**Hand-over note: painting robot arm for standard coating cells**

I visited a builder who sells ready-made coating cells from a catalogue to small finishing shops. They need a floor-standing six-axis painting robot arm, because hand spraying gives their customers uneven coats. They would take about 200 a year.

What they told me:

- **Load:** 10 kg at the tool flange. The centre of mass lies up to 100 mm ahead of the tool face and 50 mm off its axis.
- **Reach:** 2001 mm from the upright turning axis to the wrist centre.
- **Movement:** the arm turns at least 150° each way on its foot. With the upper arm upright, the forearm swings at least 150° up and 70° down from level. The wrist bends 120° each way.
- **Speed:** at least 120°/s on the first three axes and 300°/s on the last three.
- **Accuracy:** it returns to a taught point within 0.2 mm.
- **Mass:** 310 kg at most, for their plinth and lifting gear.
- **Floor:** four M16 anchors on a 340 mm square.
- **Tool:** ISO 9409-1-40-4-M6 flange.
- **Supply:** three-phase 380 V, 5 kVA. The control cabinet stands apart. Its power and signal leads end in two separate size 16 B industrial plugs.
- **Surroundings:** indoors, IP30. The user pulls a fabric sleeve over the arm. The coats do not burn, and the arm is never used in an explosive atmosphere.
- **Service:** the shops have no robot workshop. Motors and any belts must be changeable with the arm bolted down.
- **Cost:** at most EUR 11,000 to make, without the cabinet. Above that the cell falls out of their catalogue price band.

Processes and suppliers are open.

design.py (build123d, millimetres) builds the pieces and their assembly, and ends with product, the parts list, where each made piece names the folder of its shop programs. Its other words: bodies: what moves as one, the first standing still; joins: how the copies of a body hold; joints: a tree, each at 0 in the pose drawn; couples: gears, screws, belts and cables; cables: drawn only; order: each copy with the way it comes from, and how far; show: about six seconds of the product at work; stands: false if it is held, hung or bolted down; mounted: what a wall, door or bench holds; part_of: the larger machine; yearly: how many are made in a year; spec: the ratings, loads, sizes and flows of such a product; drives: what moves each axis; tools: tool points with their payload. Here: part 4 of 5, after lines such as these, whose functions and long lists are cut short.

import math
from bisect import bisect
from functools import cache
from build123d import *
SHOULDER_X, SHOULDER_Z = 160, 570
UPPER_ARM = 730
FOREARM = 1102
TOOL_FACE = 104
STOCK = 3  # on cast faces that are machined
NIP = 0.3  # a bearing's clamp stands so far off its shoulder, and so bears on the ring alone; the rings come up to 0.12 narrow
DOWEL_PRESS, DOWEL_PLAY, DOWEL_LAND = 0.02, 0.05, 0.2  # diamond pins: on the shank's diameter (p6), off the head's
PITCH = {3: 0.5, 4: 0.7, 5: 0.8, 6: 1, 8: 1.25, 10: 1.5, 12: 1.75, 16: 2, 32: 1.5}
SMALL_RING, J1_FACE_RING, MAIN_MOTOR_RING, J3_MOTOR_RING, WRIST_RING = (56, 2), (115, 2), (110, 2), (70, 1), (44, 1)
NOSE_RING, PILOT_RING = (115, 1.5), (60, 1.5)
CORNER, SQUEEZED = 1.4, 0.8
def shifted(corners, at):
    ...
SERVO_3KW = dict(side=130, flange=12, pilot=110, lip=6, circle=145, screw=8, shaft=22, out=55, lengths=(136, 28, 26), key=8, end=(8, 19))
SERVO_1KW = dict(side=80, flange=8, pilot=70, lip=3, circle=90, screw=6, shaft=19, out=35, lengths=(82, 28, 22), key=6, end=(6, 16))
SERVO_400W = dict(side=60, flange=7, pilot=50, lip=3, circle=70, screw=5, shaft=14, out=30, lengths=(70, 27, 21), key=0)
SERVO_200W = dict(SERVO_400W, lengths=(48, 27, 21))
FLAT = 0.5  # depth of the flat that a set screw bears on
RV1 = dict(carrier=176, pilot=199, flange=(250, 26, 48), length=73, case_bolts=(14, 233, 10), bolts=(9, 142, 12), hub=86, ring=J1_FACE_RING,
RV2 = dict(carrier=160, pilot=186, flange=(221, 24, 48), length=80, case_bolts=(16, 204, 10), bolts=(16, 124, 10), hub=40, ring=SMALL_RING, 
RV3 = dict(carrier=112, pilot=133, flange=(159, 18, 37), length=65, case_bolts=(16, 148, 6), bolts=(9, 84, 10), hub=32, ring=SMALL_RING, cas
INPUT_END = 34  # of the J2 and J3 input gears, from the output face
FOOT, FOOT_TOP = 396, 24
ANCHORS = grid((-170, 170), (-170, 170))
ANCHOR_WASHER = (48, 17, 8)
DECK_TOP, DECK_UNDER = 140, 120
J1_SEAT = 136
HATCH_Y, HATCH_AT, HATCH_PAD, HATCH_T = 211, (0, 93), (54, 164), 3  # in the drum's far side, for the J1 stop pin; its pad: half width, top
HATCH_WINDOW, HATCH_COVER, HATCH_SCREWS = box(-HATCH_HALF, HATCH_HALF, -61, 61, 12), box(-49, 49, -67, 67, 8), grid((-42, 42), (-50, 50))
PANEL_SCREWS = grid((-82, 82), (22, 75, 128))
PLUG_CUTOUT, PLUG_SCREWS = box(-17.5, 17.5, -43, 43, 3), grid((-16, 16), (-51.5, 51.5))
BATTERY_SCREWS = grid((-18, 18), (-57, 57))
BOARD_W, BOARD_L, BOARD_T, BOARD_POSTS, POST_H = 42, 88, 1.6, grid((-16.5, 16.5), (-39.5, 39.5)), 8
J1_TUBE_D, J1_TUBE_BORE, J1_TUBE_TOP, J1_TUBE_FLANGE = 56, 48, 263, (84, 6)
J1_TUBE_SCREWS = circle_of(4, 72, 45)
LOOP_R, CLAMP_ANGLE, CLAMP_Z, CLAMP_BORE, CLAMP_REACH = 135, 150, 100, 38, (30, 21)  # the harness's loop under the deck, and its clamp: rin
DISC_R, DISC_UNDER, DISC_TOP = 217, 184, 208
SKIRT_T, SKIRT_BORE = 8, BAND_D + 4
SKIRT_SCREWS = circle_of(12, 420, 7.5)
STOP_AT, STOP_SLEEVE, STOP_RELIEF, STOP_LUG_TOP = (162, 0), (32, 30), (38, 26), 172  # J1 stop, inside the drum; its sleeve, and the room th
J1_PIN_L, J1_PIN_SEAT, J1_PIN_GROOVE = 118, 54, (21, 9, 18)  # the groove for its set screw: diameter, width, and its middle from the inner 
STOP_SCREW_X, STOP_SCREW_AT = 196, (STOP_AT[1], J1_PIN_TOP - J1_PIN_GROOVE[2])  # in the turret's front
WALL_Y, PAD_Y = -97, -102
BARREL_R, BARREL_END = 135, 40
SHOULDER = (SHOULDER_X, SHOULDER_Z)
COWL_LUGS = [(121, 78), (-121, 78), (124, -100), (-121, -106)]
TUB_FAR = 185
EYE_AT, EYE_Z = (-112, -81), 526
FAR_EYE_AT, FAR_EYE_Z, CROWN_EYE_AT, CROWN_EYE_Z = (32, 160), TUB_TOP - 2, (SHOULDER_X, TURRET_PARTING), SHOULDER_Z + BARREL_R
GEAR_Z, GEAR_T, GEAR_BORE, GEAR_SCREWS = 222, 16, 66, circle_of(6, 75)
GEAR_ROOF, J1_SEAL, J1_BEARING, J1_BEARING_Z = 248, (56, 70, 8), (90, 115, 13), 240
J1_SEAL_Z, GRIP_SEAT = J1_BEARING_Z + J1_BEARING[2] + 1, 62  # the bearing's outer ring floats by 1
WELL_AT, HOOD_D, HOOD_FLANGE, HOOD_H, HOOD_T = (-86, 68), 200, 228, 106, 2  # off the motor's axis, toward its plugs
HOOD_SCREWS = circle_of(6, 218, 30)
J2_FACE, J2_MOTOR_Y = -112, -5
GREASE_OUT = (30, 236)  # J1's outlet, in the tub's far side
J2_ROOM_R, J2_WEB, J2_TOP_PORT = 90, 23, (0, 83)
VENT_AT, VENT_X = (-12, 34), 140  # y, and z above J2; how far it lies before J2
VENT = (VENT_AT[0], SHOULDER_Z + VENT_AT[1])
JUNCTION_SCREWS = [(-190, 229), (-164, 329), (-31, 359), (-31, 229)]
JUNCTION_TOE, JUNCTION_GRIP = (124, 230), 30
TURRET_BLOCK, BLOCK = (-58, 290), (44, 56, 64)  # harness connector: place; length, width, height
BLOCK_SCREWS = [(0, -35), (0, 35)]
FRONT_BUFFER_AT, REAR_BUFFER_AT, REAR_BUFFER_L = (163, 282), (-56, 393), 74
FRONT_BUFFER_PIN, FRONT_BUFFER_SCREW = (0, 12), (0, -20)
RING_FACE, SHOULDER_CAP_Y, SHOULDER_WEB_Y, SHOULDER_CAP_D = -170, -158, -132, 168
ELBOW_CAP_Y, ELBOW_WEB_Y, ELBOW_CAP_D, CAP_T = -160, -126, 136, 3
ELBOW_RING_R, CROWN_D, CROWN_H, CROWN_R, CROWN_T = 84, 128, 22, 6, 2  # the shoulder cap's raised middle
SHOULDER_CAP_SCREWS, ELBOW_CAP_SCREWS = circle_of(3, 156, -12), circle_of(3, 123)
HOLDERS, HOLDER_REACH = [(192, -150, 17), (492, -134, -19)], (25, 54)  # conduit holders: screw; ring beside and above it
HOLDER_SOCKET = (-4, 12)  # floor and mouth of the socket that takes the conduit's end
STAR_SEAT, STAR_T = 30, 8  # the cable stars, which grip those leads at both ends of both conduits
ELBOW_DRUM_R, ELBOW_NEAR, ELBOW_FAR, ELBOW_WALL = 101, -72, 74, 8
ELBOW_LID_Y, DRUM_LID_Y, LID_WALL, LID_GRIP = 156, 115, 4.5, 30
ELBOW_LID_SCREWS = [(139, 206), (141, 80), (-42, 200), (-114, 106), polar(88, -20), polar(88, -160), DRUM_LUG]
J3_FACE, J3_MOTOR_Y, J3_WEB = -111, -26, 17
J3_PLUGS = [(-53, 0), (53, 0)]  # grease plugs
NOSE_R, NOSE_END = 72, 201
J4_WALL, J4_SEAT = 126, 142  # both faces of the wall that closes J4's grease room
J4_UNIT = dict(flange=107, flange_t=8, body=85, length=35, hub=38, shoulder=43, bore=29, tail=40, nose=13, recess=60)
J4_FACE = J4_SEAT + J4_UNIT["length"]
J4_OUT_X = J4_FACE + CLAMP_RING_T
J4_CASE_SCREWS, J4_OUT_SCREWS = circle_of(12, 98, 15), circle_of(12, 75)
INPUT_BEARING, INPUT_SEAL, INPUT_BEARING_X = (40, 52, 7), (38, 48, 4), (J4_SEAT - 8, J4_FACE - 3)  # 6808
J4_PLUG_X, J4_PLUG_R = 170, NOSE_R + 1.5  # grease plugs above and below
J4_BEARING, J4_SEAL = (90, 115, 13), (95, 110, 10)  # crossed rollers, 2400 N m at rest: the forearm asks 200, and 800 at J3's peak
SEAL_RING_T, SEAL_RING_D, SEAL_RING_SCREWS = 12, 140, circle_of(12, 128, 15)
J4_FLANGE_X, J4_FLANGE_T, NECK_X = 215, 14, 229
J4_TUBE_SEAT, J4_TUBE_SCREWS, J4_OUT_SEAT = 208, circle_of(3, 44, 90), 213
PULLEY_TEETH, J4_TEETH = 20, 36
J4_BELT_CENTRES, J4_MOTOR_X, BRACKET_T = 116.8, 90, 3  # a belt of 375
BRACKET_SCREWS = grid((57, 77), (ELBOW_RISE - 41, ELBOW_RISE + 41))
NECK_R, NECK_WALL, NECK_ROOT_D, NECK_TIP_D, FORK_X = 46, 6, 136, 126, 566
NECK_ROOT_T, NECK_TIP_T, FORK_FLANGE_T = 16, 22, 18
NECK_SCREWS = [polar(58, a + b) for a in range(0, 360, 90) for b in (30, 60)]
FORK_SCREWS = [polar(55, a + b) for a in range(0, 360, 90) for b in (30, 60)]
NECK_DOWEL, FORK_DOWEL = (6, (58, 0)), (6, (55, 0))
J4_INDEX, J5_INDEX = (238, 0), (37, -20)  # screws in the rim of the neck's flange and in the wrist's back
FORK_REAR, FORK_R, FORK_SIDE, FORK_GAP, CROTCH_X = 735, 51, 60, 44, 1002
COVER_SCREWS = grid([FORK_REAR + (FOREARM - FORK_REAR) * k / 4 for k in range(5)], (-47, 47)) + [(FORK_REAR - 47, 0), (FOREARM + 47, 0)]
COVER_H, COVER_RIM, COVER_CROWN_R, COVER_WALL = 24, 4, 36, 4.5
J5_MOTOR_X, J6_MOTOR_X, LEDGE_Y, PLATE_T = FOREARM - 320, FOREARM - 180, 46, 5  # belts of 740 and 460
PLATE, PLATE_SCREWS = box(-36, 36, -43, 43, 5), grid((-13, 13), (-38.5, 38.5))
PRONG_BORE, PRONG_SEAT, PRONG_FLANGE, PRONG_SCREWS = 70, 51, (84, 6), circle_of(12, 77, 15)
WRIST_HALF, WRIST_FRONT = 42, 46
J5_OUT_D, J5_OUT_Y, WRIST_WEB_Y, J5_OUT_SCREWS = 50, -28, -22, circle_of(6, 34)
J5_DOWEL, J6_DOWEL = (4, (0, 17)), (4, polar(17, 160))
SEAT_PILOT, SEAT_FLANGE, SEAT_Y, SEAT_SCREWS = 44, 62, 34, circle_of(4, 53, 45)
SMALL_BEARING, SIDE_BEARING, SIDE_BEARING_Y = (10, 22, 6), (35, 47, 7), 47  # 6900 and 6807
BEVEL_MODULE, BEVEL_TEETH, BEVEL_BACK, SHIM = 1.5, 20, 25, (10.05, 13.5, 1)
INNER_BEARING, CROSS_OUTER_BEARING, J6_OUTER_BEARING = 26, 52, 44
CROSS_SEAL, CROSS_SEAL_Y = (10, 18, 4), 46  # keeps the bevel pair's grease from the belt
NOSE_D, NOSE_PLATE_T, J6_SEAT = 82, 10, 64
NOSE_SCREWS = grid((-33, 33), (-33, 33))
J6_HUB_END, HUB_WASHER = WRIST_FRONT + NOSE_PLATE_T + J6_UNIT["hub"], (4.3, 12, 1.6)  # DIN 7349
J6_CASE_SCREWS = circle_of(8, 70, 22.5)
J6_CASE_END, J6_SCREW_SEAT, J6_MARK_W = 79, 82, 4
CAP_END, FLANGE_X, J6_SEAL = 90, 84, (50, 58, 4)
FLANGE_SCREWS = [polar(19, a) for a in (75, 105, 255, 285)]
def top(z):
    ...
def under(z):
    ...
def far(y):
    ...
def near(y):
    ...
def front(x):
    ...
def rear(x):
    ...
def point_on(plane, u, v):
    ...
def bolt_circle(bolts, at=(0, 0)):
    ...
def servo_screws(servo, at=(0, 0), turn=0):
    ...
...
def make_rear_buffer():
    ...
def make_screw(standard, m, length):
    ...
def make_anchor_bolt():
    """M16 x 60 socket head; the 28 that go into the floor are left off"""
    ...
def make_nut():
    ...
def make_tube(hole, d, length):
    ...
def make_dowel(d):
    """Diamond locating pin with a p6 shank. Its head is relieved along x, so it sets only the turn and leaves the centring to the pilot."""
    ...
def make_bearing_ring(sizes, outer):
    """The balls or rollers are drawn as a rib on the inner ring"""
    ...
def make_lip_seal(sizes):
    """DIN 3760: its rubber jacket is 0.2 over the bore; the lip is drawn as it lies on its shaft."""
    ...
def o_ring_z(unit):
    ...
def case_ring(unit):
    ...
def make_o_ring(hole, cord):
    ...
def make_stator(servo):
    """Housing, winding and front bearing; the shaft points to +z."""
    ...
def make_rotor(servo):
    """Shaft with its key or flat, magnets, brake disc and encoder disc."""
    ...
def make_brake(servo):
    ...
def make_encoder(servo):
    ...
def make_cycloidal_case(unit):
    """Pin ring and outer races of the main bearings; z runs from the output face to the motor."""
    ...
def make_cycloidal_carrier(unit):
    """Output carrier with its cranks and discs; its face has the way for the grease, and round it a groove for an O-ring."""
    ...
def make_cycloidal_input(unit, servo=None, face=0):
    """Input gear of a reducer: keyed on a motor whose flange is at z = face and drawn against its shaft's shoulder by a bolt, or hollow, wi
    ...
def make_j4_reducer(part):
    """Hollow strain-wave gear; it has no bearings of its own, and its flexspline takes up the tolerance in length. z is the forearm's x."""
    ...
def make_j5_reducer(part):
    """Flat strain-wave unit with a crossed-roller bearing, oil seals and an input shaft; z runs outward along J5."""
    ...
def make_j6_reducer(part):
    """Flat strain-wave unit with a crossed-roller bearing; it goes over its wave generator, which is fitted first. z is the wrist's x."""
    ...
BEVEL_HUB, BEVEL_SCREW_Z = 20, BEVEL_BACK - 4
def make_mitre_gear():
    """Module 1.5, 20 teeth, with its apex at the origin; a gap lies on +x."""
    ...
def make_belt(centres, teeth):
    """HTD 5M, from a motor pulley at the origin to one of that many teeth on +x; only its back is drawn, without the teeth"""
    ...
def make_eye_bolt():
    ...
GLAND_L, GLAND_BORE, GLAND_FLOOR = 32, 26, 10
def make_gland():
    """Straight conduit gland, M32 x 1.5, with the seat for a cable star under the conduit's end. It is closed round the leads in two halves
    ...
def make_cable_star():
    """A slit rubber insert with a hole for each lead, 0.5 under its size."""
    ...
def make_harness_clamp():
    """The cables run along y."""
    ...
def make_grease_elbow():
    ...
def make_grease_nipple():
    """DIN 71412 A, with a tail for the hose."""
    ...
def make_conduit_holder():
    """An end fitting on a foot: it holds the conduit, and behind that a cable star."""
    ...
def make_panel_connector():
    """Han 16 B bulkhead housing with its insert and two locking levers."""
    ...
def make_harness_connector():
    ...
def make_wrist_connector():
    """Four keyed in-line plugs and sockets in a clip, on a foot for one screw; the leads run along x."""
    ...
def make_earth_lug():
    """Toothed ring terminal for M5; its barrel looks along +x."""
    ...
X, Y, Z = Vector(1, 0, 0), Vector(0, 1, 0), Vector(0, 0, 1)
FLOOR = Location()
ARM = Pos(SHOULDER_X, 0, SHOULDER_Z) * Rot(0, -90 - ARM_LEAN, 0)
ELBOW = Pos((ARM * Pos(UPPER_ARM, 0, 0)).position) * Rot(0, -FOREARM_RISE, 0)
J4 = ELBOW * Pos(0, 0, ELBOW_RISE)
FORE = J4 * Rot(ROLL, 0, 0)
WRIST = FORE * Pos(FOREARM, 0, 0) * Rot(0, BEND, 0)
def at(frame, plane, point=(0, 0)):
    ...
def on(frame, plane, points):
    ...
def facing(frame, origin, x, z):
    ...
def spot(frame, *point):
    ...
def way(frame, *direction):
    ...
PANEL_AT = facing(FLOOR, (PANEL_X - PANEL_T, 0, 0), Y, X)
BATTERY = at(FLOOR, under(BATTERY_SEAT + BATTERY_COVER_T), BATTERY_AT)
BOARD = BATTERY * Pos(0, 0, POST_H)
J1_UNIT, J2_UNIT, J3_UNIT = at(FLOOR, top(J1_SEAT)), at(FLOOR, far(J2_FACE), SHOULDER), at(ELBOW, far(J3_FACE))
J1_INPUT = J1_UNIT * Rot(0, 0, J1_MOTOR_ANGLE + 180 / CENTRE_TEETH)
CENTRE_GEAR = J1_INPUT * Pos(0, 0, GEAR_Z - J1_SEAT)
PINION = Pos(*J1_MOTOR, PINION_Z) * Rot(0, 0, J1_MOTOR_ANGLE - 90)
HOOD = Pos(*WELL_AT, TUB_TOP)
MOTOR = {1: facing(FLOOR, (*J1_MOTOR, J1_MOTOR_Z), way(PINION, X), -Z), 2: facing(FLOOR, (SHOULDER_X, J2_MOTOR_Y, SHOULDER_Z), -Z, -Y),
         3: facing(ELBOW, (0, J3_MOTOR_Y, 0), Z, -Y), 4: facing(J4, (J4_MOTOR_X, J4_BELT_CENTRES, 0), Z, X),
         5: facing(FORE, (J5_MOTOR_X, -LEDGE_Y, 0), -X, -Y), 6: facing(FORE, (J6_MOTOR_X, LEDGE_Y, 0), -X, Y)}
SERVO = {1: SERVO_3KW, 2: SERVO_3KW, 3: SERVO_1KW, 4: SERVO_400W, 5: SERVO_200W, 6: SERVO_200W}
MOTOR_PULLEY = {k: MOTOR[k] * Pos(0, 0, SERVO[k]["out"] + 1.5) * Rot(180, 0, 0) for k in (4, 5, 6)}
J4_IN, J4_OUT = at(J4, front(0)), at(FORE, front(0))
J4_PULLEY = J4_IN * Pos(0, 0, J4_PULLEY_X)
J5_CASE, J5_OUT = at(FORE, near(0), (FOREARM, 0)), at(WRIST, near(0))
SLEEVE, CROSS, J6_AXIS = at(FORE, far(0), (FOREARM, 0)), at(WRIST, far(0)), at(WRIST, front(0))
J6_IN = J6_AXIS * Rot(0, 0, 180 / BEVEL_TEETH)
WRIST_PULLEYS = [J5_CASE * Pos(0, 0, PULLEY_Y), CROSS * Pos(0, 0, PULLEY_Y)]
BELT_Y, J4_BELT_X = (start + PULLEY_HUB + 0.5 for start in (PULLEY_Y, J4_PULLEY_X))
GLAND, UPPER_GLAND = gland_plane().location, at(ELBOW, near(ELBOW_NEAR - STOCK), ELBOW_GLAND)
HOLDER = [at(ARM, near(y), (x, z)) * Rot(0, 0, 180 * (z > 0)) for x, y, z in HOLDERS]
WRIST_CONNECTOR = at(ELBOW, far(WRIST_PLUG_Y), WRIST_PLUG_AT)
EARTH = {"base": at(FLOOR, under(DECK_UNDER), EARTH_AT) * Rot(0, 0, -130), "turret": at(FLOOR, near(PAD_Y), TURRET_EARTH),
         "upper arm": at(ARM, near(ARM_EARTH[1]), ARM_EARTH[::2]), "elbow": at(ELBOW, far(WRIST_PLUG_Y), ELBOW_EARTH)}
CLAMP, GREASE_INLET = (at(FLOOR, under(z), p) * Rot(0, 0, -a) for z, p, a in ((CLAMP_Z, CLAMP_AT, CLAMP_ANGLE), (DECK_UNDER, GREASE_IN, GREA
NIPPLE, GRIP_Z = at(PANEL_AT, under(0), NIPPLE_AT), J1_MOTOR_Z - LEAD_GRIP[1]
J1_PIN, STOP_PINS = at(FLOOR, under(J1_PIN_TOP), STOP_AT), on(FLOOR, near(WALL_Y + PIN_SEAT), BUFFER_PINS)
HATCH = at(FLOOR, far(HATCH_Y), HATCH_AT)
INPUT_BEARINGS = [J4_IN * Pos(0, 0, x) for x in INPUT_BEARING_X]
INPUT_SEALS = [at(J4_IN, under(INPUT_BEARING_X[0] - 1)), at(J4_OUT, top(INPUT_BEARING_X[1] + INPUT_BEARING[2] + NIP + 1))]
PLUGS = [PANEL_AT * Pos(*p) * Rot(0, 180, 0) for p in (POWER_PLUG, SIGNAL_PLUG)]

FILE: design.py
def station(body, frame, point, direction):
    return body, spot(frame, *point), way(frame, *direction)


def beside(middle, u, v, side):
    """Stations that run beside those of a bundle's middle, without twist; side: the way that u lies at the first."""
    last, out = middle[0][2], []
    for body, p, w in middle:
        side = (side - (w + last) * (side.dot(w) / (1 + w.dot(last)))).normalized()
        out.append((body, p + side * u + w.cross(side) * v, w))
        last = w
    return out


def on_turret(*stations):
    return [station("turret", FLOOR, p, w) for p, w in stations]


def in_holder(k, x):
    return "upper arm", spot(HOLDER[k], x, *HOLDER_REACH), way(ARM, X)

# The shoulder loop is about 500 long and spans 450 at most; the elbow loop is about 600 long and spans 430 at most. Between the holders the leads lie free in the arm.
# The elbow's gland points straight out, so that the conduit has left the plane of the upper arm before it bends toward it.
# A cable star grips every lead at each end of each loop, so that no bend feeds a lead into the elbow or pulls on a plug.
# Between two stars the leads are laid up with one full turn, which evens out their lengths in a bend; they are drawn without that lay
SHOULDER_LOOP = [*(station("turret", GLAND, (0, 0, z), Z) for z in (GLAND_FLOOR, GLAND_L)), station("turret", FLOOR, (151, -260, 470), (0.45, -0.3, 1)),
                 station("upper arm", ARM, (59, -240, -24), (1, 0.29, -0.18)), *(in_holder(0, x) for x in HOLDER_SOCKET[::-1])]
ELBOW_LOOP = [*(in_holder(1, x) for x in HOLDER_SOCKET), station("upper arm", ARM, (681, -190, 74), (1, 0.24, 0.39)), station("elbow", ELBOW, (-26, -211, 91), (1, -0.26, 0.48)),
              *(station("elbow", UPPER_GLAND, (0, 0, z), -Z) for z in (GLAND_L, GLAND_FLOOR))]
CONDUITS = [SHOULDER_LOOP, ELBOW_LOOP]
ARM_BUNDLE = [*on_turret(((TURRET_BLOCK[0] + BLOCK[0] / 2, PAD_Y - 42, TURRET_BLOCK[1] - 8), X), ((TURRET_BLOCK[0] + 62, PAD_Y - 40, TURRET_BLOCK[1] - 26), (1, 0, -0.1))),
              station("turret", GLAND, (0, 0, -9), Z), *SHOULDER_LOOP, station("upper arm", ARM, (340, -190, -4), (1, 0.04, 0.04)), *ELBOW_LOOP,
              station("elbow", UPPER_GLAND, (0, 0, -2), -Z)]
IN_ARM = 3 + len(SHOULDER_LOOP)  # the station between the holders


def across_bundle(stop):
    """The frame of a station of the arm's bundle, turned as its leads lie."""
    _, p, w = stop
    return Plane(p, beside(ARM_BUNDLE, 1, 0, Y)[ARM_BUNDLE.index(stop)][1] - p, w).location


STARS = [place for loop in CONDUITS for place in (across_bundle(loop[0]) * Pos(0, 0, -STAR_T), across_bundle(loop[-1]))]


def motor_screws(k):
    return on(MOTOR[k], under(-SERVO[k]["flange"]), servo_screws(SERVO[k]))


def ringed(face, ring):
    """An O-ring, squeezed against the face whose z looks toward it."""
    return face * Pos(0, 0, SQUEEZED * ring[1] / 2) * make_o_ring(*ring)


def set_screw(frame, r, z):
    return [at(frame, front(r), (0, z))]


# Screws are class 12.9. Set screws, and the screws of turning parts and covers, go in with threadlocker; plugs with thread sealant. Orange heads are painted in place.
ORANGE, BLACK, STEEL = "#f04c22 paint", "blackened steel", "zinc steel"
CAP, BUTTON, GRUB = "ISO4762", "ISO7380", "ISO4026"
# name: standard, size, length, body, finish, places
SCREWS = {
    "J1 carrier bolt": (CAP, 12, 35, "base", BLACK, on(FLOOR, under(DECK_UNDER), bolt_circle(RV1["bolts"]))),
    "J1 tube screw": (CAP, 4, 14, "base", BLACK, on(FLOOR, under(DECK_UNDER - J1_TUBE_FLANGE[1]), J1_TUBE_SCREWS)),
    "Panel screw": (CAP, 5, 12, "base", STEEL, on(PANEL_AT, under(0), PANEL_SCREWS)),
    "Hatch screw": (CAP, 5, 10, "base", ORANGE, on(HATCH, top(HATCH_T), HATCH_SCREWS)),
    "Connector screw": (CAP, 4, 8, "base", STEEL, [s for p in PLUGS for s in on(p, top(4), PLUG_SCREWS)]),
    **{f"{link.capitalize()} earth screw": (CAP, 5, 8, link, STEEL, [lug * Pos(0, 0, 1)]) for link, lug in EARTH.items()},
    "Clamp screw": (CAP, 6, 12, "base", STEEL, [CLAMP * Pos(0, 0, 3)]),
    "Battery cover screw": (BUTTON, 4, 10, "base", STEEL, on(BATTERY, under(0), BATTERY_SCREWS)),
    "Board screw": (CAP, 3, 6, "base", STEEL, on(BOARD, top(BOARD_T), BOARD_POSTS)),
    "J1 case bolt": (CAP, 10, 40, "turret", BLACK, on(J1_UNIT, under(RV1["flange"][1]), bolt_circle(RV1["case_bolts"]))),
    "Skirt screw": (CAP, 8, 16, "turret", ORANGE, on(FLOOR, under(DISC_UNDER - SKIRT_T), SKIRT_SCREWS)),
    "J1 stop screw": (GRUB, 8, 20, "turret", ORANGE, on(FLOOR, front(STOP_AT[0] + J1_PIN_GROOVE[0] / 2 + 20), [STOP_SCREW_AT])),
    "Centre gear screw": (CAP, 5, 25, "J1 input", BLACK, on(CENTRE_GEAR, top(GEAR_T), GEAR_SCREWS)),
    "Pinion set screw": (GRUB, 6, 8, "J1 rotor", BLACK, [at(PINION, far(SERVO_3KW["shaft"] / 2 + 8), (0, PINION_SCREW_Z))]),
    "J1 motor screw": (CAP, 8, 25, "turret", BLACK, motor_screws(1)),
    "J1 grease plug": (GRUB, 10, 10, "turret", BLACK, [at(FLOOR, far(TUB_FAR), GREASE_OUT)]),
    "Eye plug": (GRUB, 8, 10, "turret", ORANGE, [at(FLOOR, top(CROWN_EYE_Z), CROWN_EYE_AT)]),
    "Hood screw": (CAP, 5, 10, "turret", ORANGE, on(HOOD, top(HOOD_T), HOOD_SCREWS)),
    "J2 case bolt": (CAP, 10, 40, "turret", BLACK, on(J2_UNIT, under(RV2["flange"][1]), bolt_circle(RV2["case_bolts"]))),
    "J2 motor screw": (CAP, 8, 25, "turret", BLACK, motor_screws(2)),
    "J2 draw bolt": (CAP, 8, 35, "J2 rotor", BLACK, [at(J2_UNIT, under(INPUT_END))]),
    "J2 grease plug": (GRUB, 10, 10, "turret", BLACK, [*on(FLOOR, far(J2_MOTOR_Y + STOCK), shifted([J2_TOP_PORT], SHOULDER)), drain_plane().offset(-1).location]),
    "Vent plug": (CAP, 10, 12, "turret", ORANGE, on(FLOOR, front(SHOULDER_X + VENT_X), [VENT])),
    "Shoulder cover screw": (CAP, 6, 25, "turret", ORANGE, on(FLOOR, far(BARREL_END + 13), shifted(COWL_LUGS, SHOULDER))),
    "Harness connector screw": (CAP, 5, 12, "turret", STEEL, on(FLOOR, near(PAD_Y - 4), shifted(BLOCK_SCREWS, TURRET_BLOCK))),
    "Junction box screw": (CAP, 6, 40, "turret", ORANGE, on(FLOOR, near(PAD_Y - JUNCTION_GRIP), [*JUNCTION_SCREWS, JUNCTION_TOE])),
    "Front buffer screw": (CAP, 8, 40, "turret", BLACK, on(FLOOR, near(WALL_Y - BUFFER_GRIP), shifted([FRONT_BUFFER_SCREW], FRONT_BUFFER_AT))),
    "J2 carrier bolt": (CAP, 10, 35, "upper arm", BLACK, on(ARM, near(SHOULDER_WEB_Y), bolt_circle(RV2["bolts"]))),
    "J3 carrier bolt": (CAP, 10, 30, "upper arm", BLACK, on(ARM, near(ELBOW_WEB_Y), bolt_circle(RV3["bolts"], (UPPER_ARM, 0)))),
    "Hub grease plug": (GRUB, 10, 10, "upper arm", BLACK, [at(ARM, near(SHOULDER_WEB_Y - STOCK)), at(ARM, near(ELBOW_WEB_Y - STOCK), (UPPER_ARM, 0))]),
    "Cap screw": (BUTTON, 4, 10, "upper arm", BLACK, on(ARM, near(SHOULDER_CAP_Y - CROWN_T), SHOULDER_CAP_SCREWS) + on(ARM, near(ELBOW_CAP_Y - CAP_T), shifted(ELBOW_CAP_SCREWS, (UPPER_ARM, 0)))),
    "Holder screw": (CAP, 6, 12, "upper arm", BLACK, [h * Pos(0, 0, 5) for h in HOLDER]),
    "J3 case bolt": (CAP, 6, 30, "elbow", BLACK, on(J3_UNIT, under(RV3["flange"][1]), bolt_circle(RV3["case_bolts"]))),
    "J3 motor screw": (CAP, 6, 16, "elbow", BLACK, motor_screws(3)),
    "J3 draw bolt": (CAP, 6, 30, "J3 rotor", BLACK, [at(J3_UNIT, under(INPUT_END))]),
    "J3 grease plug": (GRUB, 8, 10, "elbow", BLACK, on(ELBOW, far(J3_MOTOR_Y + STOCK), J3_PLUGS)),
    "J4 case screw": (CAP, 4, 16, "elbow", BLACK, on(J4_IN, top(J4_SEAT + J4_UNIT["flange_t"]), J4_CASE_SCREWS)),
    "J4 grease plug": (GRUB, 8, 10, "elbow", ORANGE, [at(ELBOW, plane.offset(-0.5), (J4_PLUG_X, 0)) for plane in J4_PORTS]),
    "Seal ring screw": (CAP, 4, 16, "elbow", BLACK, on(J4_IN, top(NOSE_END + SEAL_RING_T - 5), SEAL_RING_SCREWS)),
    "J4 motor screw": (CAP, 5, 16, "elbow", BLACK, motor_screws(4)),
    "Bracket screw": (CAP, 5, 12, "elbow", BLACK, on(ELBOW, far(ELBOW_FAR + BRACKET_T), BRACKET_SCREWS)),
    "Wrist connector screw": (CAP, 5, 10, "elbow", STEEL, [WRIST_CONNECTOR * Pos(0, 0, 3)]),
    "Elbow cover screw": (CAP, 5, 40, "elbow", ORANGE, on(ELBOW, far(ELBOW_FAR + LID_GRIP), ELBOW_LID_SCREWS)),
    "J4 pulley screw": (GRUB, 4, 8, "J4 input", BLACK, set_screw(J4_PULLEY, J4_UNIT["hub"] / 2 - FLAT + 8, PULLEY_SCREW_Z)),
    **{f"J{k} motor pulley screw": (GRUB, 4, 5, f"J{k} rotor", BLACK, set_screw(MOTOR_PULLEY[k], SERVO[k]["shaft"] / 2 - FLAT + 5, MOTOR_SCREW_Z)) for k in (4, 5, 6)},
    "J4 output screw": (CAP, 4, 45, "forearm", BLACK, on(J4_OUT, top(J4_OUT_SEAT), J4_OUT_SCREWS)),
    "J4 tube screw": (CAP, 3, 10, "forearm", BLACK, on(J4_OUT, top(J4_TUBE_SEAT + 4), J4_TUBE_SCREWS)),
    "Neck screw": (CAP, 6, 30, "forearm", ORANGE, on(J4_OUT, top(NECK_X + NECK_ROOT_T), NECK_SCREWS)),
    "J4 index screw": (GRUB, 8, 8, "forearm", BLACK, [at(FORE, near(-NECK_ROOT_D / 2), J4_INDEX)]),
    "Fork screw": (CAP, 6, 30, "forearm", ORANGE, on(J4_OUT, top(FORK_X + FORK_FLANGE_T), FORK_SCREWS)),
    "J5 case screw": (CAP, 3, 12, "forearm", BLACK, on(J5_CASE, top(PRONG_SEAT + PRONG_FLANGE[1]), PRONG_SCREWS)),
    "Sleeve screw": (CAP, 3, 12, "forearm", BLACK, on(SLEEVE, top(PRONG_SEAT + PRONG_FLANGE[1]), PRONG_SCREWS)),
    **{f"J{k} motor screw": (CAP, 5, 12, "forearm", BLACK, motor_screws(k)) for k in (5, 6)},
    **{f"J{k} plate screw": (CAP, 4, 14, "forearm", BLACK, on(MOTOR[k], top(PLATE_T), PLATE_SCREWS)) for k in (5, 6)},
    "Near cover screw": (CAP, 3, 10, "forearm", ORANGE, on(FORE, near(-FORK_SIDE - COVER_RIM), COVER_SCREWS)),
    "Far cover screw": (CAP, 3, 10, "forearm", ORANGE, on(FORE, far(FORK_SIDE + COVER_RIM), COVER_SCREWS)),
    "J5 pulley screw": (GRUB, 4, 8, "J5 input", BLACK, set_screw(WRIST_PULLEYS[0], SMALL_BEARING[0] / 2 - FLAT + 8, PULLEY_SCREW_Z)),
    "J6 pulley screw": (GRUB, 4, 8, "cross shaft", BLACK, set_screw(WRIST_PULLEYS[1], SMALL_BEARING[0] / 2 - FLAT + 8, PULLEY_SCREW_Z)),
    "Cross gear screw": (GRUB, 4, 5, "cross shaft", BLACK, set_screw(CROSS, SMALL_BEARING[0] / 2 - FLAT + 5, BEVEL_SCREW_Z)),
    "J6 gear screw": (GRUB, 4, 5, "J6 input", BLACK, set_screw(J6_IN, SMALL_BEARING[0] / 2 - FLAT + 5, BEVEL_SCREW_Z)),
    "J6 hub screw": (CAP, 4, 10, "J6 input", BLACK, [J6_IN * Pos(0, 0, J6_HUB_END + HUB_WASHER[2])]),
    "J5 output screw": (CAP, 5, 16, "wrist", BLACK, on(WRIST, far(WRIST_WEB_Y), J5_OUT_SCREWS)),
    "Seat screw": (CAP, 3, 10, "wrist", BLACK, on(CROSS, top(WRIST_HALF - 3.5), SEAT_SCREWS)),
    "Nose screw": (CAP, 5, 20, "wrist", ORANGE, on(J6_AXIS, top(WRIST_FRONT + NOSE_PLATE_T), NOSE_SCREWS)),
    "J6 case screw": (CAP, 3, 25, "wrist", ORANGE, on(J6_AXIS, top(J6_SCREW_SEAT), J6_CASE_SCREWS)),
    "Wrist grease plug": (GRUB, 6, 6, "wrist", BLACK, [at(WRIST, under(-WRIST_HALF)), at(WRIST, rear(-WRIST_HALF))]),
    "J5 index screw": (CAP, 4, 6, "wrist", STEEL, [at(WRIST, top(WRIST_HALF), J5_INDEX)]),
    "Flange screw": (CAP, 4, 20, "flange", BLACK, on(J6_AXIS, top(TOOL_FACE - 7), FLANGE_SCREWS)),
}


def screws(name):
    standard, m, length, _, _, where = SCREWS[name]
    return [p * make_screw(standard, m, length) for p in where]


def standing(frame, plane, dowel, at_hub=(0, 0)):
    """A dowel's diameter and place: its head stands out of the face, with its x pointing away from the hub."""
    d, place = dowel
    foot = point_on(plane, *shifted([place], at_hub)[0])
    return d, frame * Plane(foot, foot - point_on(plane, *at_hub), plane.z_dir).location * Pos(0, 0, -d)


# name: body, the piece that it is pressed into, diameter, place
DOWEL_PINS = {
    "J1 carrier dowel": ("base", "Base", *standing(FLOOR, top(J1_SEAT), RV1["dowel"])),
    "J1 case dowel": ("turret", "Turret", *standing(FLOOR, under(DISC_UNDER), RV1["case_dowel"])),
    "J2 case dowel": ("turret", "Turret", *standing(FLOOR, near(J2_FACE + RV2["flange"][2]), RV2["case_dowel"], SHOULDER)),
    "J2 carrier dowel": ("upper arm", "J2 reducer carrier", *standing(ARM, near(J2_FACE), RV2["dowel"])),
    "J3 carrier dowel": ("upper arm", "J3 reducer carrier", *standing(ARM, near(J3_FACE), RV3["dowel"], (UPPER_ARM, 0))),
    "J3 case dowel": ("elbow", "Elbow housing", *standing(ELBOW, near(J3_FACE + RV3["flange"][2]), RV3["case_dowel"])),
    "Neck dowel": ("forearm", "J4 flange", *standing(FORE, front(NECK_X), NECK_DOWEL)),
    "Fork dowel": ("forearm", "Forearm neck", *standing(FORE, front(FORK_X), FORK_DOWEL)),
    "J5 dowel": ("wrist", "Wrist body", *standing(WRIST, near(J5_OUT_Y), J5_DOWEL)),
    "J6 dowel": ("flange", "Tool flange", *standing(WRIST, rear(FLANGE_X), J6_DOWEL)),
}


def dowels(name):
    _, _, d, place = DOWEL_PINS[name]
    return place * make_dowel(d)


if __name__ == "__main__":
    washer, anchor, standoff, nut, holder, connector = make_anchor_washer(), make_anchor_bolt(), make_tube(3, 4.2, POST_H), make_nut(), make_conduit_holder(), make_panel_connector()
    side_cover, motor_plate, motor_pulley, wrist_pulley, mitre_gear, shim = make_side_cover(), make_motor_plate(), make_motor_pulley(), make_wrist_pulley(), make_mitre_gear(), make_tube(*SHIM)
    inner_ring, outer_ring = make_bearing_ring(SMALL_BEARING, False), make_bearing_ring(SMALL_BEARING, True)
    lug, eye, gland, star, stop_pin = make_earth_lug(), make_eye_bolt(), make_gland(), make_cable_star(), make_stop_pin()
    input_inner, input_outer, input_seal = make_bearing_ring(INPUT_BEARING, False), make_bearing_ring(INPUT_BEARING, True), make_lip_seal(INPUT_SEAL)
    small_bearings = [CROSS * Pos(0, 0, INNER_BEARING), CROSS * Pos(0, 0, CROSS_OUTER_BEARING), J6_IN * Pos(0, 0, INNER_BEARING), J6_IN * Pos(0, 0, J6_OUTER_BEARING)]
    big, small = ([make(servo) for make in (make_stator, make_rotor, make_brake, make_encoder)] for servo in (SERVO_3KW, SERVO_200W))
    assembly = Compound(children=[
        FLOOR * make_base(),  # Base-1
        *[p * washer for p in on(FLOOR, top(FOOT_TOP), ANCHORS)],  # Anchor washer
        *[p * anchor for p in on(FLOOR, top(FOOT_TOP + ANCHOR_WASHER[2]), ANCHORS)],  # Anchor bolt
        PANEL_AT * make_connector_plate(),  # Connector plate-1
        PLUGS[0] * connector,  # Power connector-1
        PLUGS[1] * connector,  # Signal connector-1
        HATCH * make_hatch_cover(),  # Hatch cover-1
        BATTERY * make_battery_cover(),  # Battery cover-1
        *[p * standoff for p in on(BATTERY, top(0), BOARD_POSTS)],  # Standoff
        BOARD * make_battery_board(),  # Battery board-1
        at(FLOOR, under(DECK_UNDER)) * make_j1_cable_tube(),  # J1 cable tube-1
        CLAMP * make_harness_clamp(),  # Harness clamp-1
        Pos(0, 0, GRIP_Z) * make_harness_grip(),  # Harness grip-1
        *[p * lug for p in EARTH.values()],  # Earth lug
        GREASE_INLET * make_grease_elbow(),  # Grease elbow-1
        NIPPLE * make_grease_nipple(),  # Grease nipple-1
        *[ringed(p, SMALL_RING) for p in (Pos(0, 0, DECK_UNDER), J2_UNIT, J3_UNIT)],  # Small O-ring
        ringed(J1_UNIT, J1_FACE_RING),  # J1 carrier O-ring-1
        *[ringed(MOTOR[k], MAIN_MOTOR_RING) for k in (1, 2)],  # Main motor O-ring
        ringed(MOTOR[3], J3_MOTOR_RING),  # J3 motor O-ring-1
        J1_UNIT * make_cycloidal_carrier(RV1),  # J1 reducer carrier-1
        J1_UNIT * make_cycloidal_case(RV1),  # J1 reducer case-1
        J1_INPUT * make_cycloidal_input(RV1),  # J1 reducer input-1
        J1_UNIT * Pos(0, 0, o_ring_z(RV1)) * make_o_ring(*case_ring(RV1)),  # J1 O-ring-1
        CENTRE_GEAR * make_centre_gear(),  # Centre gear-1
        Pos(0, 0, J1_BEARING_Z) * make_bearing_ring(J1_BEARING, False),  # Gear bearing inner ring-1
        Pos(0, 0, J1_BEARING_Z) * make_bearing_ring(J1_BEARING, True),  # Gear bearing outer ring-1
        FLOOR * make_turret(),  # Turret-1
        Pos(0, 0, J1_SEAL_Z) * make_lip_seal(J1_SEAL),  # J1 lip seal-1
        Pos(0, 0, DISC_UNDER - SKIRT_T) * make_skirt_ring(),  # Skirt ring-1
        *[p * stop_pin for p in STOP_PINS],  # Stop pin
        J1_PIN * make_j1_stop_pin(),  # J1 stop pin-1
        J1_PIN * Pos(0, 0, J1_PIN_L - STOP_SLEEVE[1] - 1) * make_stop_sleeve(),  # Stop sleeve-1
        PINION * make_j1_pinion(),  # J1 pinion-1
        *[MOTOR[k] * big[0] for k in (1, 2)],  # Main servo stator
        *[MOTOR[k] * big[1] for k in (1, 2)],  # Main servo rotor
        *[MOTOR[k] * big[2] for k in (1, 2)],  # Main servo brake
        *[MOTOR[k] * big[3] for k in (1, 2)],  # Main servo encoder
        HOOD * make_j1_motor_hood(),  # J1 motor hood-1
        *[at(FLOOR, top(z), p) * Rot(0, 0, 25) * eye for p, z in ((EYE_AT, EYE_Z), (FAR_EYE_AT, FAR_EYE_Z))],  # Lifting eye
        J2_UNIT * make_cycloidal_case(RV2),  # J2 reducer case-1
        at(ARM, far(J2_FACE)) * make_cycloidal_carrier(RV2),  # J2 reducer carrier-1
        J2_UNIT * Rot(0, 0, 90) * make_cycloidal_input(RV2, SERVO_3KW, J2_MOTOR_Y - J2_FACE),  # J2 reducer input-1
        J2_UNIT * Pos(0, 0, o_ring_z(RV2)) * make_o_ring(*case_ring(RV2)),  # J2 O-ring-1
        Pos(SHOULDER_X, 0, SHOULDER_Z) * make_shoulder_cover(),  # Shoulder cover-1
        at(FLOOR, near(PAD_Y), TURRET_BLOCK) * make_harness_connector(),  # Harness connector-1
        FLOOR * make_junction_box(),  # Junction box-1
        *[p * gland for p in (GLAND, UPPER_GLAND)],  # Conduit gland
        at(FLOOR, near(WALL_Y), FRONT_BUFFER_AT) * make_front_buffer(),  # Front buffer-1
        at(FLOOR, near(WALL_Y), REAR_BUFFER_AT) * make_rear_buffer(),  # Rear buffer-1
        ARM * make_upper_arm(),  # Upper arm-1
        at(ARM, near(SHOULDER_CAP_Y)) * make_shoulder_cap(),  # Shoulder cap-1
        at(ARM, near(ELBOW_CAP_Y), (UPPER_ARM, 0)) * make_elbow_cap(),  # Elbow cap-1
        *[p * holder for p in HOLDER],  # Conduit holder
        *[p * star for p in STARS],  # Cable star
        at(ARM, far(J3_FACE), (UPPER_ARM, 0)) * make_cycloidal_carrier(RV3),  # J3 reducer carrier-1
        J3_UNIT * make_cycloidal_case(RV3),  # J3 reducer case-1
        J3_UNIT * Rot(0, 0, -90) * make_cycloidal_input(RV3, SERVO_1KW, J3_MOTOR_Y - J3_FACE),  # J3 reducer input-1
        J3_UNIT * Pos(0, 0, o_ring_z(RV3)) * make_o_ring(*case_ring(RV3)),  # J3 O-ring-1
        ELBOW * make_elbow_housing(),  # Elbow housing-1
        ELBOW * make_elbow_cover(),  # Elbow cover-1
        WRIST_CONNECTOR * make_wrist_connector(),  # Wrist connector-1
        MOTOR[3] * make_stator(SERVO_1KW),  # J3 servo stator-1
        MOTOR[3] * make_rotor(SERVO_1KW),  # J3 servo rotor-1
        MOTOR[3] * make_brake(SERVO_1KW),  # J3 servo brake-1
        MOTOR[3] * make_encoder(SERVO_1KW),  # J3 servo encoder-1
        ELBOW * make_j4_motor_bracket(),  # J4 motor bracket-1
        MOTOR[4] * make_stator(SERVO_400W),  # J4 servo stator-1
        MOTOR[4] * make_rotor(SERVO_400W),  # J4 servo rotor-1
        MOTOR[4] * make_brake(SERVO_400W),  # J4 servo brake-1
        MOTOR[4] * make_encoder(SERVO_400W),  # J4 servo encoder-1
        *[p * nut for p in on(MOTOR[4], top(BRACKET_T), servo_screws(SERVO_400W))],  # J4 motor nut
        *[p * motor_pulley for p in MOTOR_PULLEY.values()],  # Motor pulley
        J4_PULLEY * make_j4_pulley(),  # J4 pulley-1
        facing(J4, (J4_BELT_X, J4_BELT_CENTRES, 0), -Y, X) * make_belt(J4_BELT_CENTRES, J4_TEETH),  # J4 belt-1
        J4_IN * make_j4_reducer("case"),  # J4 reducer case-1
        J4_IN * make_j4_reducer("input"),  # J4 reducer input-1
        J4_OUT * make_j4_reducer("output"),  # J4 reducer output-1
        *[p * input_inner for p in INPUT_BEARINGS],  # J4 input bearing inner ring
        *[p * input_outer for p in INPUT_BEARINGS],  # J4 input bearing outer ring
        *[p * input_seal for p in INPUT_SEALS],  # J4 input lip seal
        *[ringed(p, PILOT_RING) for p in (at(J4_OUT, top(J4_FACE)), at(J6_AXIS, under(J6_SEAT)))],  # Pilot O-ring
        J4_OUT * Pos(0, 0, J4_FACE) * make_j4_clamp_ring(),  # J4 clamp ring-1
        J4_IN * Pos(0, 0, J4_OUT_X) * make_bearing_ring(J4_BEARING, True),  # J4 bearing outer ring-1
        J4_OUT * Pos(0, 0, J4_OUT_X) * make_bearing_ring(J4_BEARING, False),  # J4 bearing inner ring-1
        J4_IN * Pos(0, 0, NOSE_END) * make_seal_ring(),  # Seal ring-1
        ringed(at(J4_IN, under(NOSE_END + NIP)), NOSE_RING),  # Nose O-ring-1
        J4_IN * Pos(0, 0, NOSE_END + SEAL_RING_T - J4_SEAL[2]) * make_lip_seal(J4_SEAL),  # J4 lip seal-1
        J4_OUT * make_j4_flange(),  # J4 flange-1
        J4_OUT * make_j4_wear_sleeve(),  # J4 wear sleeve-1
        J4_OUT * Pos(0, 0, J4_TUBE_SEAT) * make_j4_cable_tube(),  # J4 cable tube-1
        FORE * make_forearm_neck(),  # Forearm neck-1
        FORE * make_forearm_fork(),  # Forearm fork-1

        J4_OUT * Pos(0, 0, FORK_X - 3) * make_lead_grip(),  # Lead grip-1
        *[p * side_cover for p in (at(FORE, near(-FORK_SIDE)), at(FORE, far(FORK_SIDE)))],  # Side cover
        *[MOTOR[k] * motor_plate for k in (5, 6)],  # Motor plate
        *[MOTOR[k] * small[0] for k in (5, 6)],  # Wrist servo stator
        *[MOTOR[k] * small[1] for k in (5, 6)],  # Wrist servo rotor
        *[MOTOR[k] * small[2] for k in (5, 6)],  # Wrist servo brake
        *[MOTOR[k] * small[3] for k in (5, 6)],  # Wrist servo encoder
        *[p * wrist_pulley for p in WRIST_PULLEYS],  # Wrist pulley
        at(FORE, near(-BELT_Y), (J5_MOTOR_X, 0)) * make_belt(FOREARM - J5_MOTOR_X, PULLEY_TEETH),  # J5 belt-1
        at(FORE, far(BELT_Y), (J6_MOTOR_X, 0)) * make_belt(FOREARM - J6_MOTOR_X, PULLEY_TEETH),  # J6 belt-1
        J5_CASE * make_j5_reducer("case"),  # J5 reducer case-1
        J5_CASE * make_j5_reducer("input"),  # J5 reducer input-1
        J5_OUT * make_j5_reducer("output"),  # J5 reducer output-1
        SLEEVE * make_bearing_sleeve(),  # Bearing sleeve-1
        SLEEVE * Pos(0, 0, SIDE_BEARING_Y) * make_bearing_ring(SIDE_BEARING, True),  # Side bearing outer ring-1
        CROSS * Pos(0, 0, SIDE_BEARING_Y) * make_bearing_ring(SIDE_BEARING, False),  # Side bearing inner ring-1
        WRIST * make_wrist_body(),  # Wrist body-1
        CROSS * make_bearing_seat(),  # Bearing seat-1
        CROSS * Pos(0, 0, CROSS_SEAL_Y) * make_lip_seal(CROSS_SEAL),  # Cross shaft lip seal-1
        *[ringed(p, WRIST_RING) for p in (at(CROSS, under(SEAT_Y)), at(J6_AXIS, under(WRIST_FRONT)))],  # Wrist O-ring
        CROSS * make_cross_shaft(),  # Cross shaft-1
        J6_IN * make_j6_shaft(),  # J6 shaft-1
        *[p * mitre_gear for p in (CROSS, J6_IN)],  # Mitre gear
        *[p * Pos(0, 0, BEVEL_BACK) * shim for p in (CROSS, J6_IN)],  # Shim
        *[p * inner_ring for p in small_bearings],  # Shaft bearing inner ring
        *[p * outer_ring for p in small_bearings],  # Shaft bearing outer ring
        J6_AXIS * make_wrist_nose(),  # Wrist nose-1
        J6_AXIS * make_j6_reducer("case"),  # J6 reducer case-1
        J6_IN * make_j6_reducer("input"),  # J6 reducer input-1
        J6_IN * Pos(0, 0, J6_HUB_END) * make_tube(*HUB_WASHER),  # J6 hub washer-1
        J6_AXIS * make_j6_reducer("output"),  # J6 reducer output-1
        J6_AXIS * make_wrist_cap(),  # Wrist cap-1
        J6_AXIS * Pos(0, 0, CAP_END - J6_SEAL[2] - 0.5) * make_lip_seal(J6_SEAL),  # J6 lip seal-1
        J6_AXIS * make_tool_flange(),  # Tool flange-1
        dowels("J1 carrier dowel"),  # J1 carrier dowel-1
        dowels("J1 case dowel"),  # J1 case dowel-1
        dowels("J2 case dowel"),  # J2 case dowel-1
        dowels("J2 carrier dowel"),  # J2 carrier dowel-1
        dowels("J3 carrier dowel"),  # J3 carrier dowel-1
        dowels("J3 case dowel"),  # J3 case dowel-1
        dowels("Neck dowel"),  # Neck dowel-1
        dowels("Fork dowel"),  # Fork dowel-1
        dowels("J5 dowel"),  # J5 dowel-1
        dowels("J6 dowel"),  # J6 dowel-1
        *screws("J1 carrier bolt"),  # J1 carrier bolt
        *screws("J1 tube screw"),  # J1 tube screw
        *screws("Panel screw"),  # Panel screw
        *screws("Hatch screw"),  # Hatch screw
        *screws("Connector screw"),  # Connector screw
        *screws("Base earth screw"),  # Base earth screw
        *screws("Turret earth screw"),  # Turret earth screw
        *screws("Upper arm earth screw"),  # Upper arm earth screw
        *screws("Elbow earth screw"),  # Elbow earth screw
        *screws("Clamp screw"),  # Clamp screw
        *screws("Battery cover screw"),  # Battery cover screw
        *screws("Board screw"),  # Board screw
        *screws("J1 case bolt"),  # J1 case bolt
        *screws("Skirt screw"),  # Skirt screw
        *screws("J1 stop screw"),  # J1 stop screw
        *screws("Centre gear screw"),  # Centre gear screw
        *screws("Pinion set screw"),  # Pinion set screw
        *screws("J1 motor screw"),  # J1 motor screw
        *screws("J1 grease plug"),  # J1 grease plug
        *screws("Eye plug"),  # Eye plug
        *screws("Hood screw"),  # Hood screw
        *screws("J2 case bolt"),  # J2 case bolt
        *screws("J2 motor screw"),  # J2 motor screw
        *screws("J2 draw bolt"),  # J2 draw bolt
        *screws("J2 grease plug"),  # J2 grease plug
        *screws("Vent plug"),  # Vent plug
        *screws("Shoulder cover screw"),  # Shoulder cover screw
        *screws("Harness connector screw"),  # Harness connector screw
        *screws("Junction box screw"),  # Junction box screw
        *screws("Front buffer screw"),  # Front buffer screw
        *screws("J2 carrier bolt"),  # J2 carrier bolt
        *screws("J3 carrier bolt"),  # J3 carrier bolt
        *screws("Hub grease plug"),  # Hub grease plug
        *screws("Cap screw"),  # Cap screw
        *screws("Holder screw"),  # Holder screw
        *screws("J3 case bolt"),  # J3 case bolt
        *screws("J3 motor screw"),  # J3 motor screw
        *screws("J3 draw bolt"),  # J3 draw bolt
        *screws("J3 grease plug"),  # J3 grease plug
        *screws("J4 case screw"),  # J4 case screw
        *screws("J4 grease plug"),  # J4 grease plug
        *screws("Seal ring screw"),  # Seal ring screw
        *screws("J4 motor screw"),  # J4 motor screw
        *screws("Bracket screw"),  # Bracket screw
        *screws("Wrist connector screw"),  # Wrist connector screw
        *screws("Elbow cover screw"),  # Elbow cover screw
        *screws("J4 pulley screw"),  # J4 pulley screw
        *screws("J4 motor pulley screw"),  # J4 motor pulley screw
        *screws("J5 motor pulley screw"),  # J5 motor pulley screw
        *screws("J6 motor pulley screw"),  # J6 motor pulley screw
        *screws("J4 output screw"),  # J4 output screw
        *screws("J4 tube screw"),  # J4 tube screw
        *screws("Neck screw"),  # Neck screw
        *screws("J4 index screw"),  # J4 index screw
        *screws("Fork screw"),  # Fork screw
        *screws("J5 case screw"),  # J5 case screw
        *screws("Sleeve screw"),  # Sleeve screw
        *screws("J5 motor screw"),  # J5 motor screw
        *screws("J6 motor screw"),  # J6 motor screw
        *screws("J5 plate screw"),  # J5 plate screw
        *screws("J6 plate screw"),  # J6 plate screw
        *screws("Near cover screw"),  # Near cover screw
        *screws("Far cover screw"),  # Far cover screw
        *screws("J5 pulley screw"),  # J5 pulley screw
        *screws("J6 pulley screw"),  # J6 pulley screw
        *screws("Cross gear screw"),  # Cross gear screw
        *screws("J6 gear screw"),  # J6 gear screw
        *screws("J6 hub screw"),  # J6 hub screw
        *screws("J5 output screw"),  # J5 output screw
        *screws("Seat screw"),  # Seat screw
        *screws("Nose screw"),  # Nose screw
        *screws("J6 case screw"),  # J6 case screw
        *screws("Wrist grease plug"),  # Wrist grease plug
        *screws("J5 index screw"),  # J5 index screw
        *screws("Flange screw"),  # Flange screw
    ])


# ================================================================ the product
def made(name, material, finish):
    return {name: {"folder": name.lower().replace(" ", "_").replace("-", "_"), "material": material, "finish": finish}}


def bought(name, what, finish, grams=None, material="steel", threads=()):
    return {name: {"bought": what, "finish": finish, **({"material": material, "grams": grams} if grams else {}), **({"threads": list(threads)} if threads else {})}}


def thread(m, start, end, male=False):
    return {"male": male, "d": m, "pitch": PITCH[m], "from": list(start), "to": list(end)}


def tapped_circle(m, points, start, end):
    return [thread(m, (*p, start), (*p, end)) for p in points]


def servo_parts(name, what, grams, servo=None):
    finishes = ("black paint", "steel", "dark grey paint", "black plastic")
    end = tapped_circle(servo["end"][0], [(0, 0)], servo["out"], servo["out"] - servo["end"][1]) if servo else []
    return {k: v for part, g, finish in zip(("stator", "rotor", "brake", "encoder"), grams, finishes) for k, v in bought(f"{name} {part}", what, finish, g, threads=end * (part == "rotor")).items()}


def reducer_parts(name, what, output, grams, output_threads, input_threads=()):
    return {**bought(name + " case", what, BLACK, grams[0]), **bought(f"{name} {output}", what, "steel", grams[1], threads=output_threads),
            **bought(name + " input", what, "steel", grams[2], threads=input_threads)}


def bearing_parts(name, what, grams=(None, None)):
    return {**bought(name + " inner ring", what, "steel", grams[0]), **bought(name + " outer ring", what, "steel", grams[1])}


def carrier_threads(unit):
    return tapped_circle(unit["bolts"][2], bolt_circle(unit["bolts"]), 0, 22)


IRON, CAST_ALU, ALU, SHEET, C45 = "ductile iron", "aluminium A356", "aluminium 6061-T6", "mild steel S235", "steel C45"
GEAR_STEEL, SHAFT_STEEL = "case-hardening steel 16MnCr5", "alloy steel 42CrMo4"
PIECES = {k: v for piece in [
    *(made(n, IRON, ORANGE) for n in ("Base", "Turret", "Upper arm")),
    *(made(n, CAST_ALU, ORANGE) for n in ("Shoulder cover", "Junction box", "Elbow housing", "Elbow cover", "Forearm neck", "Forearm fork", "Side cover")),
    *(made(n, ALU, ORANGE) for n in ("Wrist body", "Wrist nose", "Wrist cap", "J4 flange")),
    made("Seal ring", C45, ORANGE),
    *(made(n, ALU, "aluminium") for n in ("Bearing seat", "Bearing sleeve", "Motor pulley", "Wrist pulley", "J4 pulley")),
    *(made(n, "aluminium 5052-H32", "aluminium") for n in ("Shoulder cap", "Elbow cap")),
    made("J1 motor hood", "aluminium 3003-H14", ORANGE),
    *(made(n, SHEET, ORANGE) for n in ("Connector plate", "Hatch cover", "Battery cover", "Skirt ring")),
    *(made(n, SHEET, STEEL) for n in ("Motor plate", "J4 motor bracket")),
    *(made(n, C45, BLACK) for n in ("Anchor washer", "J4 clamp ring", "J1 cable tube")),
    *(made(n, GEAR_STEEL, "steel") for n in ("Centre gear", "J1 pinion")),
    *(made(n, SHAFT_STEEL, "steel") for n in ("Cross shaft", "J6 shaft", "J4 wear sleeve")),
    *(made(n, SHAFT_STEEL, BLACK) for n in ("Stop pin", "J1 stop pin")),
    made("Tool flange", SHAFT_STEEL, "chrome"),
    made("J4 cable tube", "acetal (POM)", "white plastic"),
    *(made(n, "TPU", "black rubber") for n in ("Front buffer", "Rear buffer", "Stop sleeve")),
    *(made(n, "rubber NBR", "black rubber") for n in ("Harness grip", "Lead grip")),
    made("Battery board", "FR4", "green plastic"),
    servo_parts("Main servo", "AC servo motor 3 kW, 400 V, 9.8 N m, 5000 rpm at most, 130 flange, with shaft oil seal, 24 V 15 N m brake, thermal protector and absolute encoder", (6300, 2400, 1100, 300), SERVO_3KW),
    servo_parts("J3 servo", "AC servo motor 1 kW, 400 V, 3.2 N m, 5000 rpm at most, 80 flange, with shaft oil seal, 24 V 5 N m brake, thermal protector and absolute encoder", (1900, 750, 500, 150), SERVO_1KW),
    servo_parts("J4 servo", "AC servo motor 400 W, 400 V, 1.27 N m, 6000 rpm at most, 60 flange, with 24 V 1.3 N m brake, thermal protector and absolute encoder", (850, 320, 330, 100)),
    servo_parts("Wrist servo", "AC servo motor 200 W, 400 V, 0.64 N m, 6000 rpm at most, 60 flange, with 24 V 1.3 N m brake, thermal protector and absolute encoder", (530, 240, 330, 100)),
    reducer_parts("J1 reducer", "hollow cycloidal reducer, RV-100C class, 36.75:1, with main bearings and oil seal", "carrier", (6300, 11600, 1600), carrier_threads(RV1),
                  tapped_circle(5, GEAR_SCREWS, GEAR_Z - J1_SEAT, GEAR_Z - J1_SEAT - 12)),
    reducer_parts("J2 reducer", "cycloidal reducer, RV-125N class, 161:1, with main bearings, oil seal and input gear", "carrier", (4500, 9400, 500), carrier_threads(RV2)),
    reducer_parts("J3 reducer", "cycloidal reducer, RV-42N class, 141:1, with main bearings, oil seal and input gear", "carrier", (2200, 4100, 250), carrier_threads(RV3)),
    reducer_parts("J4 reducer", "hollow strain wave reducer, size 25, 50:1, without output bearing, with hardened and ground input shaft", "output", (550, 650, 420),
                  tapped_circle(4, J4_OUT_SCREWS, J4_FACE, J4_FACE - 11)),
    reducer_parts("J5 reducer", "flat strain wave reducer, size 20, 100:1, with crossed-roller bearing, oil seals and input shaft", "output", (420, 230, 110), tapped_circle(5, J5_OUT_SCREWS, -J5_OUT_Y, 11.5 - J5_OUT_Y)),
    reducer_parts("J6 reducer", "flat strain wave reducer, size 17, 50:1, with crossed-roller bearing", "output", (330, 160, 70), tapped_circle(4, FLANGE_SCREWS, FLANGE_X, FLANGE_X - 9)),
    bearing_parts("Gear bearing", "ball bearing 6818, 90 x 115 x 13", (110, 170)),
    bearing_parts("J4 bearing", "crossed-roller bearing SX011818, 90 x 115 x 13, preloaded", (130, 190)),
    bearing_parts("J4 input bearing", "ball bearing 6808, 40 x 52 x 7", (13, 20)),
    bearing_parts("Side bearing", "ball bearing 6807-2RS, 35 x 47 x 7", (11, 18)),
    bearing_parts("Shaft bearing", "ball bearing 6900-2RS C3, 10 x 22 x 6", (3, 6)),
    bought("Mitre gear", "mitre gear, module 1.5, 20 teeth, hardened, bore 10", BLACK, 35, threads=[thread(4, (BEVEL_HUB / 2, 0, BEVEL_SCREW_Z), (SMALL_BEARING[0] / 2, 0, BEVEL_SCREW_Z))]),
    bought("Shim", "shim ring 10 x 13.5 x 1", "steel", 0.5),
    bought("J6 hub washer", "thick washer DIN 7349, {} x {} x {}".format(*HUB_WASHER), "steel", 1.2),
    *(bought(f"J{k} belt", f"toothed belt HTD {length}-5M-9", "black rubber", round(length * 0.035), "rubber") for k, length in ((4, 375), (5, 740), (6, 460))),
    *(bought(name + " lip seal", "lip seal {} x {} x {}, NBR".format(*s), "black rubber", g, "rubber NBR")
      for name, s, g in (("J1", J1_SEAL, 18), ("J4", J4_SEAL, 32), ("J4 input", INPUT_SEAL, 5), ("J6", J6_SEAL, 5), ("Cross shaft", CROSS_SEAL, 1))),
    *(bought(name + " O-ring", "ORING {}x{}".format(*ring), "black rubber") for name, ring in {
        "J1": case_ring(RV1), "J2": case_ring(RV2), "J3": case_ring(RV3), "Small": SMALL_RING, "J1 carrier": J1_FACE_RING, "Main motor": MAIN_MOTOR_RING, "J3 motor": J3_MOTOR_RING, "Wrist": WRIST_RING,
        "Nose": NOSE_RING, "Pilot": PILOT_RING}.items()),
    bought("Lifting eye", "swivelling eye bolt M8, grade 10, 300 kg in any direction", "chrome", 60, threads=[thread(8, (0, 0, 0), (0, 0, -13), True)]),
    bought("Conduit gland", "divisible conduit gland M32 x 1.5, straight", "black plastic", 40, "PA6", [thread(32, (0, 0, 0), (0, 0, -7), True)]),
    bought("Harness clamp", f"rubber-lined clamp DIN 3016, {CLAMP_BORE} x 20", STEEL, 35),
    bought("Grease elbow", "swivelling elbow M8 for 6 mm grease hose", "brass", 18, "brass", [thread(8, (0, 0, 0), (0, 0, -8), True)]),
    bought("Grease nipple", "bulkhead grease nipple M8 for 6 mm hose", STEEL, 8, threads=[thread(8, (0, 0, 0), (0, 0, -6), True)]),
    bought("Conduit holder", "divisible end holder for 32 mm conduit, with a seat for a cable star", "black plastic", 15, "PA6"),
    bought("Cable star", "slit strain-relief insert for 32 mm conduit fittings, for nine cables of 4 to 6 mm", "black rubber", 5, "rubber NBR"),
    bought("Wrist connector", "four keyed in-line plugs and sockets M12, 2 x 6 power and 2 x 8 signal poles, in a clip", "grey plastic", 90, "PA6"),
    bought("Earth lug", "toothed ring terminal M5, 6 mm2, tinned", STEEL, 2, "copper"),
    bought("Power connector", "bulkhead connector Han 16 B, 46 poles and earth, 500 V 16 A", "grey paint", 260, "aluminium"),
    bought("Signal connector", "bulkhead connector Han 16 B, 72 poles, 250 V 10 A", "grey paint", 240, "aluminium"),
    bought("Harness connector", "keyed modular plug and socket, 24 power and 32 signal poles", "grey plastic", 160, "PA6"),
    bought("Anchor bolt", "socket head screw M16 for the foundation, class 12.9", BLACK, 95, threads=[thread(16, (0, 0, -FOOT_TOP), (0, 0, -FOOT_TOP - ANCHOR_WASHER[2]), True)]),
    bought("Standoff", f"STANDOFF M3x{POST_H}", STEEL),
    bought("J4 motor nut", "ISO4032 M5", BLACK),
    *(bought(name, f"diamond locating pin {d} x {2 * d}, hardened and ground, shank p6, head {d - DOWEL_PLAY:g}", "steel", round(d ** 3 / 100, 1)) for name, (_, _, d, _) in DOWEL_PINS.items()),
    *(bought(name, f"{s[0]} M{s[1]}x{s[2]}", s[4]) for name, s in SCREWS.items()),
] for k, v in piece.items()}
PIECES["Anchor bolt"]["hosted"] = True


def copies(name):
    return [f"{name}-{k + 1}" for k in range(len(SCREWS[name][5]))]


def named(text):
    """Copies from a list with commas; the first copy goes without its number."""
    return [n if n.rpartition("-")[2].isdigit() else n + "-1" for n in text.split(", ")]


SERVO_NAME = {1: ("Main servo", 1), 2: ("Main servo", 2), 3: ("J3 servo", 1), 4: ("J4 servo", 1), 5: ("Wrist servo", 1), 6: ("Wrist servo", 2)}


def servo(k, parts="stator brake encoder"):
    return [f"{SERVO_NAME[k][0]} {part}-{SERVO_NAME[k][1]}" for part in parts.split()]


BODIES = {
    "base": named("Base"),
    "turret": named("Turret, J1 reducer case, J1 O-ring, J1 lip seal, Gear bearing outer ring, Harness grip, Skirt ring, Stop sleeve, Main motor O-ring, Main motor O-ring-2, J1 motor hood, "
                    "Lifting eye, Lifting eye-2, J2 reducer case, J2 O-ring, Shoulder cover, Harness connector, Earth lug-2, Junction box, Conduit gland, Front buffer, Rear buffer, "
                    "Cable star, J1 stop pin, Stop pin, Stop pin-2") + servo(1) + servo(2),
    "upper arm": named("Upper arm, J2 reducer carrier, J3 reducer carrier, Small O-ring-2, Small O-ring-3, Shoulder cap, Elbow cap, Conduit holder, Conduit holder-2, "
                       "Cable star-2, Cable star-3, Earth lug-3"),
    "elbow": named("Elbow housing, Elbow cover, J3 reducer case, J3 O-ring, J3 motor O-ring, Conduit gland-2, Earth lug-4, Wrist connector, J4 motor bracket, J4 belt, J4 reducer case, J4 bearing outer ring, Seal ring, J4 lip seal, "
                   "Nose O-ring, J4 input bearing outer ring, J4 input lip seal, Cable star-4, J4 motor nut, J4 motor nut-2, J4 motor nut-3, J4 motor nut-4") + servo(3) + servo(4),
    "forearm": named("Forearm fork, Forearm neck, J4 reducer output, J4 clamp ring, J4 bearing inner ring, J4 flange, J4 cable tube, Lead grip, Side cover, Side cover-2, Motor plate, Motor plate-2, "
                     "J4 wear sleeve, Pilot O-ring, J4 input bearing outer ring-2, J4 input lip seal-2, J5 belt, J6 belt, J5 reducer case, Bearing sleeve, Side bearing outer ring") + servo(5) + servo(6),
    "wrist": named("Wrist body, J5 reducer output, Bearing seat, Side bearing inner ring, Wrist nose, J6 reducer case, Wrist cap, J6 lip seal, Cross shaft lip seal, Wrist O-ring, Wrist O-ring-2, Pilot O-ring-2")
             + [f"Shaft bearing outer ring-{k}" for k in (1, 2, 3, 4)],
    "flange": named("Tool flange, J6 reducer output"),
    "J1 input": named("J1 reducer input, Centre gear, Gear bearing inner ring"),
    "J1 rotor": servo(1, "rotor") + named("J1 pinion"),
    "J2 rotor": servo(2, "rotor") + named("J2 reducer input"),
    "J3 rotor": servo(3, "rotor") + named("J3 reducer input"),
    "J4 input": named("J4 reducer input, J4 pulley, J4 input bearing inner ring, J4 input bearing inner ring-2"),
    "J4 rotor": servo(4, "rotor") + named("Motor pulley"),
    "J5 input": named("J5 reducer input, Wrist pulley"),
    "J5 rotor": servo(5, "rotor") + named("Motor pulley-2"),
    "J6 input": named("J6 shaft, J6 reducer input, J6 hub washer, Mitre gear-2, Shim-2, Shaft bearing inner ring-3, Shaft bearing inner ring-4"),
    "cross shaft": named("Cross shaft, Mitre gear, Shim, Shaft bearing inner ring, Shaft bearing inner ring-2, Wrist pulley-2"),
    "J6 rotor": servo(6, "rotor") + named("Motor pulley-3"),
}
for screw_name, screw in SCREWS.items():
    BODIES[screw[3]] += copies(screw_name)
for dowel_name, dowel_pin in DOWEL_PINS.items():
    BODIES[dowel_pin[0]] += named(dowel_name)


def hinge(name, parent, moves, frame, axis, limits=None):
    return {"name": name, "type": "hinge", "on": parent, "moves": moves, "at": list(frame.position), "axis": list(way(frame, axis)), **({"range": limits} if limits else {})}


def from_pose(low, high, pose):
    return [low - pose, high - pose]
